Subject: Fuse link with striker for our 22 x 58 holders

Hello,

We make fused switch-disconnectors for motor panels on cranes and presses. We need our own single-use cylindrical fuse link, with a striker pin that jumps out on a fault and trips the holder's microswitch. We would take 100,000 a year.

It is rated 100 A, 500 V AC, 50 Hz, class gG to IEC 60269: it carries 125 A for two hours and opens within two hours at 160 A. It must break 120 kA. A 63 A gG link downstream must clear first, so the pre-arcing I²t must be at least 21,200 A²s. Nothing but the pin may come out.

The holder fixes these sizes: 58 mm long (+0.1/-2), metal ends 22.2 ±0.1 mm across and 15.2 to 16.2 mm long, with any rounding included. It can shed 9.5 W per link. We need 14 mm of creepage between the live ends.

The pin sits in the middle of one end, 3.7 to 4.3 mm across. It stands out 1 mm at most before firing and 7 to 10 mm after, and stays out. It must push at least 2.5 N over the whole stroke, even when the switch touches its rim.

The panels are indoors but they shake, and links sit untouched for years. Only the clips hold the link, so keep it under 65 g.

We are aiming at 4 euros ex works. We understand you run a general electrical components works, with moulding, machining, presswork and assembly, and buy from the usual casters, ceramic firms, platers, spring makers and rubber moulders.

Regards,
Purchasing, switchgear division

The designer's answer:

## What the fuse has to survive

There are three electrical cases.

- **Steady load:** 100 A with at most 9.5 W lost, so the hot resistance must stay under 9.5/100² = 0.95 milliohm.
- **Slow overload:** 125 A must not open the link in two hours; 160 A must.
- **Short circuit:** up to 120 kA at 500 V. The arc must be put out inside a closed case, and I assume 20 bar there.

The striker is a fourth case. It waits for years under spring load, then must deliver 2.5 N at the far end of its stroke.

## Choosing the layout

| Question | Chosen | Alternative | Why it loses |
|---|---|---|---|
| Tube | Cordierite ceramic C410 | Alumina | The tube is 8.5 cm³; 1.7 g/cm³ more adds 14 g, giving 71 g against 65 |
| | | Glass-epoxy | Softens under the caps in a long overload and chars in an arc |
| Ends | Inner cap for welds and filling, clean outer cap over it | One cap | Welds and a filling plug would lie open on the outside |
| Conductor | Three strips, 5 x 0.16 | One strip, 0.16 thick | Would be 15 wide, the whole bore, with no sand at its edges |
| | | One strip, 5 x 0.48 | Its 0.42 necks would be narrower than the metal is thick, which is hard to pierce |
| Conductor metal | Copper with a tin spot | Silver | About 1.4 g a link; at a euro or more a gram, over a third of the price |
| Striker release | Thin wire parallel to the strips | Solder latch at the cap | The cap barely warms in a short circuit, so the pin would stay in |

Three strips at 120 degrees also leave the axis free for the striker.

## Strips that carry 100 A and break 500 V

I allow 100 V a row, so there are five rows of necks, 5.5 mm apart. In each row a 2.08 mm hole and two edge notches leave two necks 0.42 wide. Together the necks have 3 x 2 x 0.42 x 0.16 = 0.40 mm², against 2.4 mm² of full strip.

The downstream 63 A link sets the neck width. I estimate a pre-arcing I²t of about 25,000 A²s. It goes roughly with the square of the section, so 0.38 mm necks would give about 20,500 and fail.

I estimate 0.66 milliohm cold, which is 6.6 W at 100 A. Copper 80 K warmer adds about 31%, making 8.7 W.

A copper neck alone would need over 1000 °C to open at 160 A. So 1 mm tin wire is melted into a trough between the second and third rows. Tin melts at about 230 °C and dissolves the copper there. I estimate up to 210 °C at 125 A and over 315 °C at 160 A.

The strip edges run 5.3 mm from the axis in a 15 mm bore, which leaves 2.2 mm of quartz sand.

## Two caps at each end

The inner cap is copper, 0.4 thick, pressed 0.05 tight on a ground seat. The outer cap holds it down if a long overload loosens the press fit. A window with three bays passes strips, striker and sand. The floor is dished 0.3, so that the 0.16 tabs and the 0.25 wire lie below the mica disc.

The outer cap is 0.5 brass, pressed on 0.1 tight. It is 22.15 across as drawn and about 22.25 fitted. At 20 bar over the 20.45 seat the end force is 657 N. I estimate 2900 N of grip cold and 990 N hot at the loosest fit. Hot, that is only 1.5 times a force that rests on an assumed pressure, and a cap that lets go throws out arc and hot sand. So friction doesn't hold the outer caps alone. The last 1.6 of each is rolled in behind a 45-degree flank, 0.3 high, ground in the ceramic. With no grip at all, 657 N would stretch this rim with 657/2π = 105 N. Over its 0.8 mm² section that is 130 N/mm², and I assume that the drawn brass yields above 300.

The caps are 16 long. That leaves 26 mm of bare ceramic, so creepage doesn't limit them.

## A pin held by a wire

A nichrome wire, 0.25 thick, runs from the pin's tail through the sand to the far inner cap. At about 0.8 ohm it takes only about 0.1 A in service. When the strips open, the current moves to it, it melts, and the spring throws the pin.

The spring has 0.55 wire, 5.1 outside and 13 active coils. With a shear modulus of 69 GPa its rate is 0.645 N/mm. From 23.5 free to 10 fitted it pushes 8.7 N; 7.5 mm later, 3.9 N.

A switch on the pin's rim loads the 4 mm collar with 2.5 x 2/4 = 1.25 N at each end. At friction 0.45 the spring must give 2.5 + 2 x 0.45 x 1.25 = 3.6 N. The calculated 3.9 N is only about 0.25 N more, or 3% of the held load, so cover for ageing and the spring's own spread isn't shown.

The pin's tail stands on the guide's floor, which sets the face flush. A silicone boot insulates the guide, and its 0.5 throat leaves just under 0.3 beside the slanting wire. Sand sieved to 0.3 to 0.4 mm should stay out; this is to be tested.

## Pieces and how they are made

| Piece | Material | Process | What it asks of the shape |
|---|---|---|---|
| Body | Ceramic C410 | Extruded, fired, ends form-ground | One section; everything under a cap is ground, since firing strays 1 to 2% |
| Outer caps | Brass C260, silvered | Drawn; one pierced; rims rolled in once fitted | One thickness, round corner; the same drawn cap at both ends |
| Inner caps (2) | Half-hard copper, silvered | Drawn, dished, pierced | One window for both ends |
| Discs | Mica | Die-cut | Plain outlines |
| Strips (3) | Copper | Stamped from strip, then bent | Round punches; one tab left straight for threading |
| Guide | Brass C360, silvered | Turned, reamed | Flange 0.8 on a 0.35 wall, which drawing wouldn't give |
| Pin | Brass C260 | Turned, drilled | A tail that can be crimped |
| Boot | Silicone | Moulded | Bore 0.4 under the guide |
| Hold wire | Nichrome | Headed, bent | Head passes the boot's throat |

The spring is coiled to our drawing in stainless 301. We buy tin solder wire and quartz sand. Silver keeps the caps' contact sound through years in the clips.

## Closing it without trapping an empty space

1. Press both inner caps on over one ribbed mandrel that lines up their bays.
2. Melt tin into the strips, thread them from the striker end, fold the far tabs and spot-weld both ends.
3. Stretch the boot over the guide. Pass the wire head first through boot, guide and spring, and crimp the pin on.
4. Insert this unit, hold the pin home, pull the wire taut, fold it over the far window's edge and weld it.
5. Fit the pierced disc and striker cap; roll the cap's rim into the groove.
6. Turn the far end up, vibrate sand in and strike it off level.
7. Fit the plain disc and plain cap; roll its rim in too.

## Check against the brief

| Target | Verdict |
|---|---|
| 100 A, 500 V, gG; 125 A and 160 A limits | To be tested |
| 120 kA | To be tested |
| Pre-arcing I²t 21,200 A²s | To be tested; estimate 25,000 |
| Nothing but the pin comes out | To be tested; the outer caps are pressed on and locked to the ceramic |
| Length 58 +0.1/-2 | 58.0 as drawn, only 0.1 under the limit; the spread of the stacked parts is to be tested, and the body must be ground shorter to make room for it |
| Metal ends | Length met: 16, counting the rolled rim. Full width ends 14.1 from the face, so the clips' grip there is to be tested. Across, 22.25 fitted as drawn, only 0.05 under the limit; the spread is to be tested |
| Loss 9.5 W | To be tested; estimate 8.7 |
| Creepage 14 mm | Met: 26 |
| Pin central, 3.7 to 4.3 across | Met: 4.0 |
| Pin 1 mm out at most, then 7 to 10 | Met: flush, about 0.1 when warm; 7.5 fired |
| 2.5 N over the stroke, on the rim; stays out | To be tested; calculated 3.9 N at the end against 3.6 needed at an assumed friction of 0.45 |
| Under 65 g | Met: 57 g |
| Shaking panels, years untouched | To be tested |
| 100,000 a year | Processes chosen for it; the assembly rate is to be tested |
| 4 euros | Not costed; served by copper strips, one inner cap for both ends and one drawn outer cap |

Weak spots, the first four still open:

- The total I²t at 4 kA is estimated at 46,000 to 67,000 A²s, and the class allows 64,000. This is the first thing to test. The upper estimate fails; if the test bears it out, the necks must narrow or rows be added before release; 0.40 necks would still leave about 22,700 pre-arcing.
- The press fits need seats held to ±0.01 and cap bores to ±0.02, and the fitted cap is only 0.05 under its largest size. A seat at +0.01 leaves 0.04 for the spread of four cap walls, so seat and caps must come down towards 22.2 fitted.
- The lock's groove is a step in the ceramic, 1 mm from where the caps' grip ends and the wall bends. Its corners are sharp in the model and need a radius. Rolled links are to be checked for cracks.
- The spring has little to spare over rim friction, so it can't lose much load with age. Its relaxation when warm is to be worked out; if that takes the reserve, the collar must be longer or the spring stronger.
- A pin fired with no switch in front dents the cap by about 0.1 mm. The link is spent by then.

design.py (build123d, millimetres) builds the pieces and their assembly, and ends with product, the parts list, where each made piece names the folder of its shop programs. Its other words: bodies: what moves as one, the first standing still; joins: how the copies of a body hold; joints: a tree, each at 0 in the pose drawn; holds_by: the pair that keeps a setting, or hand, or load; stops: copies that meet at the end of a range; springs: their two ends; order: each copy with the way it comes from, and how far; show: about six seconds of the product at work; stands: false if it is held, hung or bolted down; mounted: what a wall, door or bench holds; set: formed after fitting; yearly: how many are made in a year; spec: the ratings, loads, sizes and flows of such a product; tools: tool points with their payload; fills: oil, gas, sand, potting or vacuum in a vessel, not drawn.

FILE: design.py
"""Cylindrical fuse link 22 x 58 with striker: class gG, 100 A, 500 V."""
from math import cos, hypot, pi, radians, sin, sqrt, tan

from build123d import *


# Outer caps: contact faces of IEC 60269-2, size 22 x 58
LENGTH = 58
CONTACT_D = 22.2
CAP_L = 16
CAP_T = 0.5
CAP_R = 1
SEAT_TIGHT = 0.05  # inner cap on the body, on the diameter
CAP_TIGHT = 0.1  # outer cap on the seated inner cap, on the diameter
CAP_D = CONTACT_D - CAP_TIGHT / 2  # within the standard's 0.1 both loose and pressed on
RIM_L, RIM_R, RIM_GAP = 1.6, 0.2, 0.03  # the rim is rolled at 45 degrees into the body's groove and springs back a little
RIM_AT = CAP_L - RIM_L

# Inner caps and arc barrier discs
INNER_D = CAP_D - 2 * CAP_T + CAP_TIGHT - SEAT_TIGHT
INNER_L, INNER_T, INNER_R = 12.8, 0.4, 1  # ends short of the outer cap's rolled rim
DISH_D, DISH_H, DISH_RAMP = 16.5, 0.3, 0.7  # takes tabs and wire; the land round it clamps the disc
INNER_FLOOR = [(0, DISH_H), (DISH_D / 2, DISH_H), (DISH_D / 2 + DISH_RAMP, 0), (INNER_D / 2, 0)]
DISC_D, DISC_T = 20, 0.5

# Layers at each end, as depths under the cap's face
INNER_AT = CAP_T + DISC_T
DISH_AT = INNER_AT + DISH_H
BODY_AT = DISH_AT + INNER_T
SPAN = LENGTH - 2 * DISH_AT

# Body: only seats and ends are ground; the middle stays as fired, outside the caps
BODY_D = 20.9
BODY_L = LENGTH - 2 * BODY_AT
MOUTH_GAP, TAPER_L = 0.2, 3  # the groove clears the longest cap, then tapers out, since the caps' grip bends the wall
MIDDLE_L = LENGTH - 2 * (CAP_L + MOUTH_GAP + TAPER_L)
BORE_D, LEAD_IN = 15, 0.7
SEAT_D = INNER_D - 2 * INNER_T + SEAT_TIGHT
GROOVE_H = 0.3  # its 45-degree flank locks the outer cap
GROOVE_D = SEAT_D - 2 * GROOVE_H
RIM_IN = CAP_D / 2 - CAP_T - GROOVE_D / 2 - RIM_GAP
FLANK_Z = LENGTH / 2 - (RIM_AT + CAP_D / 2 - sqrt(2) * CAP_T - RIM_GAP - SEAT_D / 2)  # just inside the rolled shoulder
SEAT_FORM = [(BODY_D / 2, MIDDLE_L / 2), (GROOVE_D / 2, MIDDLE_L / 2 + TAPER_L), (GROOVE_D / 2, FLANK_Z - GROOVE_H),
             (SEAT_D / 2, FLANK_Z), (SEAT_D / 2, BODY_L / 2 - LEAD_IN), (GROOVE_D / 2, BODY_L / 2)]

# Striker pin, flush with the cap's face
PIN_D, PIN_R = 4, 0.2
PLAY = 0.2  # on the diameter of loose fits
PIN_HOLE_D, PIN_HOLE_R = PIN_D + PLAY, 0.1
STROKE = 7.5  # IEC 60269-2 striker: 7 to 10 out when fired
COLLAR_D, COLLAR_L, COLLAR_PLAY = 5.4, 4, 0.1  # guides the pin under a load on its rim
SPIGOT_D = 3.6
TAIL_D, TAIL_L = 1.6, 3  # before crimping
COLLAR_AT = CAP_T + STROKE
SPRING_AT = COLLAR_AT + COLLAR_L

# Spring: 8.7 N held, at 35% of the wire's strength; 3.9 N fired
SPRING_D, SPRING_WIRE, SPRING_COILS = 5.1, 0.55, 13
SPRING_FREE, SPRING_L = 23.5, 10
PIN_L = SPRING_AT + SPRING_L  # tail and spring both stand on the guide's floor
SPIGOT_L = SPRING_L - TAIL_L

# Guide, and the boot that insulates it from the arcs
GUIDE_D, FLOOR_T, FLOOR_HOLE_D = 6.2, 0.5, 0.8
GUIDE_BORE = COLLAR_D + COLLAR_PLAY
GUIDE_END = PIN_L + FLOOR_T
GUIDE_L = GUIDE_END - CAP_T
FLANGE_D, FLANGE_T = 8, DISH_AT - CAP_T  # clamped between inner and outer cap
CENTRE_D, HUB_PLAY = 7.3, 0.1  # the inner cap's window passes the boot and centres the hub
HUB_D, HUB_L, HUB_LEAD = CENTRE_D - HUB_PLAY, 0.8, 1.5
DISC_HOLE_D = FLANGE_D + 2 * PLAY
BOOT_L, BOOT_T, BOOT_FLOOR = 19.5, 0.5, 1
BOOT_TIGHT = 0.4  # it is stretched over the guide
BOOT_D = GUIDE_D - BOOT_TIGHT + 2 * BOOT_T
BOOT_END = GUIDE_END + BOOT_FLOOR
THROAT_D = 0.5  # the gap round the wire is finer than the sand

# Elements: 0.66 milliohm cold, 2 mm of sand or more to the wall, all necks beyond the boot
ELEMENTS = 3
STRIP_W, STRIP_T = 5, 0.16
STRIP_OUT = 4.7  # axis to outer face
TAB_L, FOLD_R = 2.5, 0.2
STRIP_REACH = SPAN / 2 + TAB_L  # the far tab's tip before folding
NECK_ROWS, NECK_PITCH, NECK_W = 5, 5.5, 0.42  # 100 V a row
NECK_CLEAR = 3  # from the boot to the first row
ROWS = [BOOT_END + NECK_CLEAR + n * NECK_PITCH - LENGTH / 2 for n in range(NECK_ROWS)]  # from mid-length
NOTCH_D = STRIP_W / 2 - NECK_W
TIN_D, TIN_L = 1, 4.5
TIN_X = ROWS[1] + NECK_PITCH / 2  # between the two hottest rows
TROUGH_ANGLE = 60
TROUGH_APEX = TIN_D / 2 * (1 + 1 / cos(radians(TROUGH_ANGLE)))  # the tin lies flush
TROUGH_LIP = TROUGH_APEX / tan(radians(TROUGH_ANGLE))
BAY_W, BAY_R = 5.8, 0.3  # a bay of the inner cap's window for each strip
BAY_OUT = STRIP_OUT + FOLD_R

# Hold wire: headed and crimped in the pin, folded over the far inner cap and welded
WIRE_D, WIRE_R, HOOK_L = 0.25, 0.25, 2.5
HEAD_D, HEAD_L = 0.45, 0.25
POCKET_D, CRIMP_L = 0.6, 2.5
CRIMPED_BORE = 0.21
CRIMPED_D = sqrt(TAIL_D**2 - POCKET_D**2 + CRIMPED_BORE**2)
HOLD_AT = PIN_L - CRIMP_L
HOLD_L = LENGTH - DISH_AT + WIRE_D / 2 - HOLD_AT  # to the fold
HOLD_OUT = (CENTRE_D - WIRE_D) / 2
HOLD_LEAN = 5  # before folding
HOLD_LEG = hypot(HOLD_OUT, HOLD_L - CRIMP_L) + HOOK_L  # from the pin to the tip, before folding


def pressing(outline, radii, wall):
    """A round shell of one thickness, from the (r, z) corners of its outer face."""
    with BuildPart() as shell:
        with BuildSketch(Plane.XZ):
            with BuildLine():
                FilletPolyline(outline, radius=radii)
                offset(amount=wall, side=Side.LEFT)
            make_face()
        revolve(axis=Axis.Z)
    return shell.part


def tube(diameter, bore, length):
    with BuildPart() as ring:
        with BuildSketch():
            Circle(diameter / 2)
            Circle(bore / 2, mode=Mode.SUBTRACT)
        extrude(amount=length)
    return ring.part


def plug(diameter, length, radius):
    """A cylinder that stands on its rounded end."""
    with BuildPart() as form:
        with BuildSketch():
            Circle(diameter / 2)
        extrude(amount=length)
        fillet(form.edges().sort_by(Axis.Z)[0], radius)
    return form.part


def make_body():
    with BuildPart() as body:
        with BuildSketch(Plane.XZ):
            Polygon((0, 0), (BODY_D / 2, 0), (BODY_D / 2, MIDDLE_L / 2), *SEAT_FORM, (0, BODY_L / 2), align=None)
            mirror(about=Plane.XZ)
        revolve(axis=Axis.Z)
        Hole(BORE_D / 2)
    return body.part


def make_plain_cap(rolled=True):
    edge = CAP_D / 2
    if rolled:
        rim = [(edge, RIM_AT), (edge - RIM_IN, RIM_AT + RIM_IN), (edge - RIM_IN, CAP_L)]
    else:
        rim = [(edge, CAP_L + (sqrt(2) - 1) * RIM_IN)]  # rolling takes up the extra length
    radii = [CAP_R, RIM_R + CAP_T, RIM_R]
    return pressing([(0, 0), (edge, 0), *rim], radii[:len(rim)], CAP_T)


def make_striker_cap(rolled=True):
    with BuildPart() as cap:
        add(make_plain_cap(rolled))
        Hole(PIN_HOLE_D / 2)  # its inner edge stops the pin's collar
        fillet(cap.faces().sort_by(Axis.Z)[0].inner_wires()[0].edges(), PIN_HOLE_R)
    return cap.part


def make_inner_cap():
    with BuildPart() as cap:
        add(pressing([*INNER_FLOOR, (INNER_D / 2, INNER_L)], INNER_R, INNER_T))
        with BuildSketch():
            Circle(CENTRE_D / 2)  # takes the guide at one end, the sand at the other
            with PolarLocations(BAY_OUT / 2, ELEMENTS):
                RectangleRounded(BAY_OUT, BAY_W, BAY_R)
        extrude(amount=DISH_H + INNER_T, mode=Mode.SUBTRACT)
    return cap.part


def make_plain_disc():
    with BuildPart() as disc:
        with BuildSketch():
            Circle(DISC_D / 2)
        extrude(amount=DISC_T)
    return disc.part


def make_pierced_disc():
    return tube(DISC_D, DISC_HOLE_D, DISC_T)


def make_element(folded=True):
    """Along x, outer face on z = 0, tabs upward; the far tab is folded in place."""
    far_end = [(SPAN / 2, 0), (SPAN / 2, TAB_L)] if folded else [(STRIP_REACH, 0)]
    trough = [(TIN_X - TROUGH_LIP, 0), (TIN_X, -TROUGH_APEX), (TIN_X + TROUGH_LIP, 0)]
    path = [(-SPAN / 2, TAB_L), (-SPAN / 2, 0), *trough, *far_end]
    radii = [FOLD_R, FOLD_R + STRIP_T, TIN_D / 2, FOLD_R + STRIP_T, FOLD_R]
    with BuildPart() as element:
        with BuildSketch(Plane.XZ):
            with BuildLine():
                FilletPolyline(path, radius=radii[:len(path) - 2])
                offset(amount=STRIP_T, side=Side.RIGHT)
            make_face()
        extrude(amount=STRIP_W / 2, both=True)
        with Locations([(x, 0) for x in ROWS]), GridLocations(0, STRIP_W / 2, 1, 3):  # a hole and two notches leave two necks
            Hole(NOTCH_D / 2)
    return element.part


def make_tin_spot():
    with BuildPart() as tin:
        Cylinder(TIN_D / 2, TIN_L, rotation=(90, 0, 0))  # as cut; it is melted into the trough
    return tin.part


def make_guide():
    hub = FLANGE_T + HUB_L
    with BuildPart() as guide:
        with BuildSketch(Plane.XZ):
            Polygon((GUIDE_BORE / 2, 0), (FLANGE_D / 2, 0), (FLANGE_D / 2, FLANGE_T), (HUB_D / 2, FLANGE_T), (HUB_D / 2, hub),
                    (GUIDE_D / 2, hub + HUB_LEAD), (GUIDE_D / 2, GUIDE_L), (0, GUIDE_L),
                    (0, GUIDE_L - FLOOR_T), (GUIDE_BORE / 2, GUIDE_L - FLOOR_T), align=None)
        revolve(axis=Axis.Z)
        Hole(FLOOR_HOLE_D / 2)
    return guide.part


def make_pin(crimped=True):
    with BuildPart() as pin:
        add(plug(PIN_D, COLLAR_AT, PIN_R))
        for diameter, length in (COLLAR_D, COLLAR_L), (SPIGOT_D, SPIGOT_L), (TAIL_D, TAIL_L):
            with BuildSketch(pin.faces().sort_by(Axis.Z)[-1]):
                Circle(diameter / 2)
            extrude(amount=length)
        with Locations(Pos(0, 0, PIN_L)):
            Hole(POCKET_D / 2, CRIMP_L)
        if crimped:  # the tail is closed behind the hold wire's head
            split(bisect_by=Plane.XY.offset(HOLD_AT + HEAD_L), keep=Keep.BOTTOM)
            with Locations(Pos(0, 0, HOLD_AT + HEAD_L)):
                add(tube(CRIMPED_D, CRIMPED_BORE, CRIMP_L - HEAD_L))
    return pin.part


def make_spring():
    return tube(SPRING_D, SPRING_D - 2 * SPRING_WIRE, SPRING_L)


def make_seal_boot():
    with BuildPart() as boot:
        add(plug(BOOT_D, BOOT_L, BOOT_T))
        with Locations((0, 0, BOOT_L)):
            Hole((GUIDE_D - BOOT_TIGHT) / 2, BOOT_L - BOOT_FLOOR)
        Hole(THROAT_D / 2)
    return boot.part


def make_hold_wire(folded=True):
    """Unfolded it passes both windows any way round; it is pulled taut and folded over the far one's edge, between two bays."""
    hook = [(-HOLD_OUT, HOLD_L), (-HOLD_OUT - HOOK_L, HOLD_L)]
    tip = [(-HOLD_LEG * sin(radians(HOLD_LEAN)), CRIMP_L + HOLD_LEG * cos(radians(HOLD_LEAN)))]
    with BuildPart() as wire:
        with BuildLine(Plane.XZ):
            FilletPolyline((0, 0), (0, CRIMP_L), *(hook if folded else tip), radius=WIRE_R)
        with BuildSketch():
            Circle(WIRE_D / 2)
        sweep()
        with BuildSketch():
            Circle(HEAD_D / 2)
        extrude(amount=HEAD_L)
    return wire.part


def at(depth, facing=1):
    """A place on the axis, so deep under the striker cap's face; z points inward, or outward for -1."""
    return Location((0, depth - LENGTH / 2, CAP_D / 2), (-90 * facing, 0, 0))


STRIPS = [at(LENGTH / 2, -1) * place * Rot(0, 90, 0) for place in PolarLocations(STRIP_OUT, ELEMENTS)]

if __name__ == "__main__":
    inner_cap, element, tin_spot = make_inner_cap(), make_element(), make_tin_spot()
    assembly = Compound(children=[
        at(LENGTH / 2) * make_body(),  # Body-1
        at(0) * make_striker_cap(),  # Striker cap-1
        at(LENGTH, -1) * make_plain_cap(),  # Plain cap-1
        at(INNER_AT) * inner_cap,  # Inner cap-1
        at(LENGTH - INNER_AT, -1) * inner_cap,  # Inner cap-2
        at(CAP_T) * make_pierced_disc(),  # Pierced disc-1
        at(LENGTH - CAP_T, -1) * make_plain_disc(),  # Plain disc-1
        *[place * element for place in STRIPS],  # Element
        *[place * Pos(TIN_X, 0, -TIN_D / 2) * tin_spot for place in STRIPS],  # Tin spot
        at(CAP_T) * make_guide(),  # Guide-1
        at(0) * make_pin(),  # Pin-1
        at(SPRING_AT) * make_spring(),  # Spring-1
        at(BOOT_END, -1) * make_seal_boot(),  # Seal boot-1
        at(HOLD_AT) * make_hold_wire(),  # Hold wire-1
    ])

FRONT, BACK = [0, -1, 0], [0, 1, 0]
EACH = range(1, ELEMENTS + 1)
SAND_MM3 = pi / 4 * (BORE_D**2 * BODY_L - (GUIDE_D + 2 * BOOT_T)**2 * GUIDE_L) - ELEMENTS * STRIP_W * STRIP_T * SPAN

product = {
    "name": "Cylindrical fuse link 22x58 with striker",
    "yearly": 100000,
    "pieces": {
        "Body": {"folder": "body", "material": "ceramic C410", "finish": "#f0ebdc ceramic"},
        "Striker cap": {"folder": "striker_cap", "material": "brass C260", "finish": "silver", "set": True},
        "Plain cap": {"folder": "plain_cap", "material": "brass C260", "finish": "silver", "set": True},
        "Inner cap": {"folder": "inner_cap", "material": "copper ETP", "finish": "silver"},  # half-hard strip
        "Pierced disc": {"folder": "pierced_disc", "material": "mica sheet", "finish": "mica sheet"},
        "Plain disc": {"folder": "plain_disc", "material": "mica sheet", "finish": "mica sheet"},
        "Element": {"folder": "element", "material": "copper ETP", "finish": "copper", "set": True},
        "Tin spot": {"bought": f"tin solder wire {TIN_D} x {TIN_L}", "material": "tin", "finish": "tin", "grams": 0.026},
        "Guide": {"folder": "guide", "material": "brass C360", "finish": "silver"},
        "Pin": {"folder": "pin", "material": "brass C260", "finish": "brass", "set": True},
        "Spring": {"folder": "spring", "material": "stainless spring steel 301", "finish": "stainless steel"},
        "Seal boot": {"folder": "seal_boot", "material": "silicone HTV", "finish": "grey rubber"},
        "Hold wire": {"folder": "hold_wire", "material": "nichrome", "finish": "stainless steel", "set": True},
    },
    "bodies": {"cartridge": ["Body-1"], "striker": ["Pin-1"]},
    "joins": [
        # each outer cap's rim is also rolled into the body's groove, which locks both caps of that end
        ["Body-1", "Inner cap-1", "press"],
        ["Body-1", "Inner cap-2", "press"],
        ["Inner cap-1", "Striker cap-1", "press"],  # cold, until the disc is clamped
        ["Inner cap-2", "Plain cap-1", "press"],
        # spot welds, made before the outer caps go on; a collet on the inner cap's skirt is the second electrode
        *[[f"Element-{n}", cap, "weld"] for n in EACH for cap in ("Inner cap-1", "Inner cap-2")],
        ["Hold wire-1", "Inner cap-2", "weld"],
        *[[f"Tin spot-{n}", f"Element-{n}", "solder"] for n in EACH],
        ["Guide-1", "Seal boot-1", "press"],
    ],
    "joints": [{"name": "strike", "type": "slide", "on": "cartridge", "moves": "striker", "at": list(at(0).position),
                "axis": FRONT, "range": [0, STROKE], "holds_by": ["Hold wire-1", "Pin-1"]}],
    "stops": [{"joint": "strike", "at": 0, "between": ["Pin-1", "Guide-1"]},
              {"joint": "strike", "at": STROKE, "between": ["Pin-1", "Striker cap-1"]}],  # a free shot dishes the cap about 0.1
    "springs": [{"copy": "Spring-1", "from": ["cartridge", list(at(PIN_L).position)],
                 "to": ["striker", list(at(SPRING_AT).position)]}],
    "order": [
        {"put": ["Body-1"]},
        # one three-ribbed mandrel through both windows lines up their bays
        {"put": ["Inner cap-1"], "from": FRONT, "travel": CAP_L},
        {"put": ["Inner cap-2"], "from": BACK, "travel": CAP_L},
        *[{"group": f"strip {n}", "steps": [
            {"put": [f"Element-{n}"]},
            {"put": [f"Tin spot-{n}"], "from": list(Plane(place).z_dir), "travel": STRIP_W}]}
          for n, place in zip(EACH, STRIPS)],
        # a plug in the far window backs the strips while their tabs are folded
        *[{"put": [f"@strip {n}"], "from": FRONT, "travel": LENGTH + TAB_L} for n in EACH],
        {"group": "housing", "steps": [
            {"put": ["Guide-1"]},
            {"put": ["Seal boot-1"], "from": BACK, "travel": GUIDE_L}]},
        # the wire passes head first through throat, floor and spring, and the pin is crimped on in the open
        {"group": "striker unit", "steps": [
            {"put": ["Hold wire-1"]},
            {"put": ["@housing"], "from": [-tan(radians(HOLD_LEAN)), 1, 0], "travel": LENGTH + HOOK_L},
            *[{"put": [copy], "from": FRONT, "travel": SPRING_FREE} for copy in ("Spring-1", "Pin-1")]]},
        # with the pin pushed home, the wire is pulled taut, folded and welded
        {"put": ["@striker unit"], "from": FRONT, "travel": LENGTH + TAB_L},
        {"put": ["Pierced disc-1"], "from": FRONT, "travel": CAP_L},
        # each outer cap goes on with a straight rim, which is rolled into the groove once the cap is seated
        {"put": ["Striker cap-1"], "from": FRONT, "travel": 2 * CAP_L},
        # the sand, which stands under fills, is vibrated in here with the far end up and struck off level with the land
        {"put": ["Plain disc-1"], "from": BACK, "travel": CAP_L},
        {"put": ["Plain cap-1"], "from": BACK, "travel": 2 * CAP_L},
    ],
    "fills": [{"in": "Body-1", "of": "quartz sand", "litres": round(SAND_MM3 / 1e6, 4)}],
    "show": [{"move": {"strike": 0}, "seconds": 2},
             {"move": {"strike": STROKE}, "seconds": 0.5},
             {"move": {"strike": STROKE}, "seconds": 3.5}],
    "stands": False,
    "mounted": ["Striker cap-1", "Plain cap-1"],  # in the holder's clips
    "spec": {
        "size": [CONTACT_D, LENGTH, CONTACT_D], "grams": 57,
        "volts": 500, "amps": 100, "hz": 50, "ka": 120, "watts_lost": 9,  # the loss is an upper limit; 120 kA awaits a type test
        "mates": [["Striker cap-1", "fuse 22x58"], ["Plain cap-1", "fuse 22x58"]],
        "swap": {"pull": [0, 0, 1], "grip": "Body-1", "live": False, "tools": False},
        "work": [{"drive": "strike", "by": "spring", "out": "strike", "travel": STROKE, "newtons": 2.5}],
    },
}
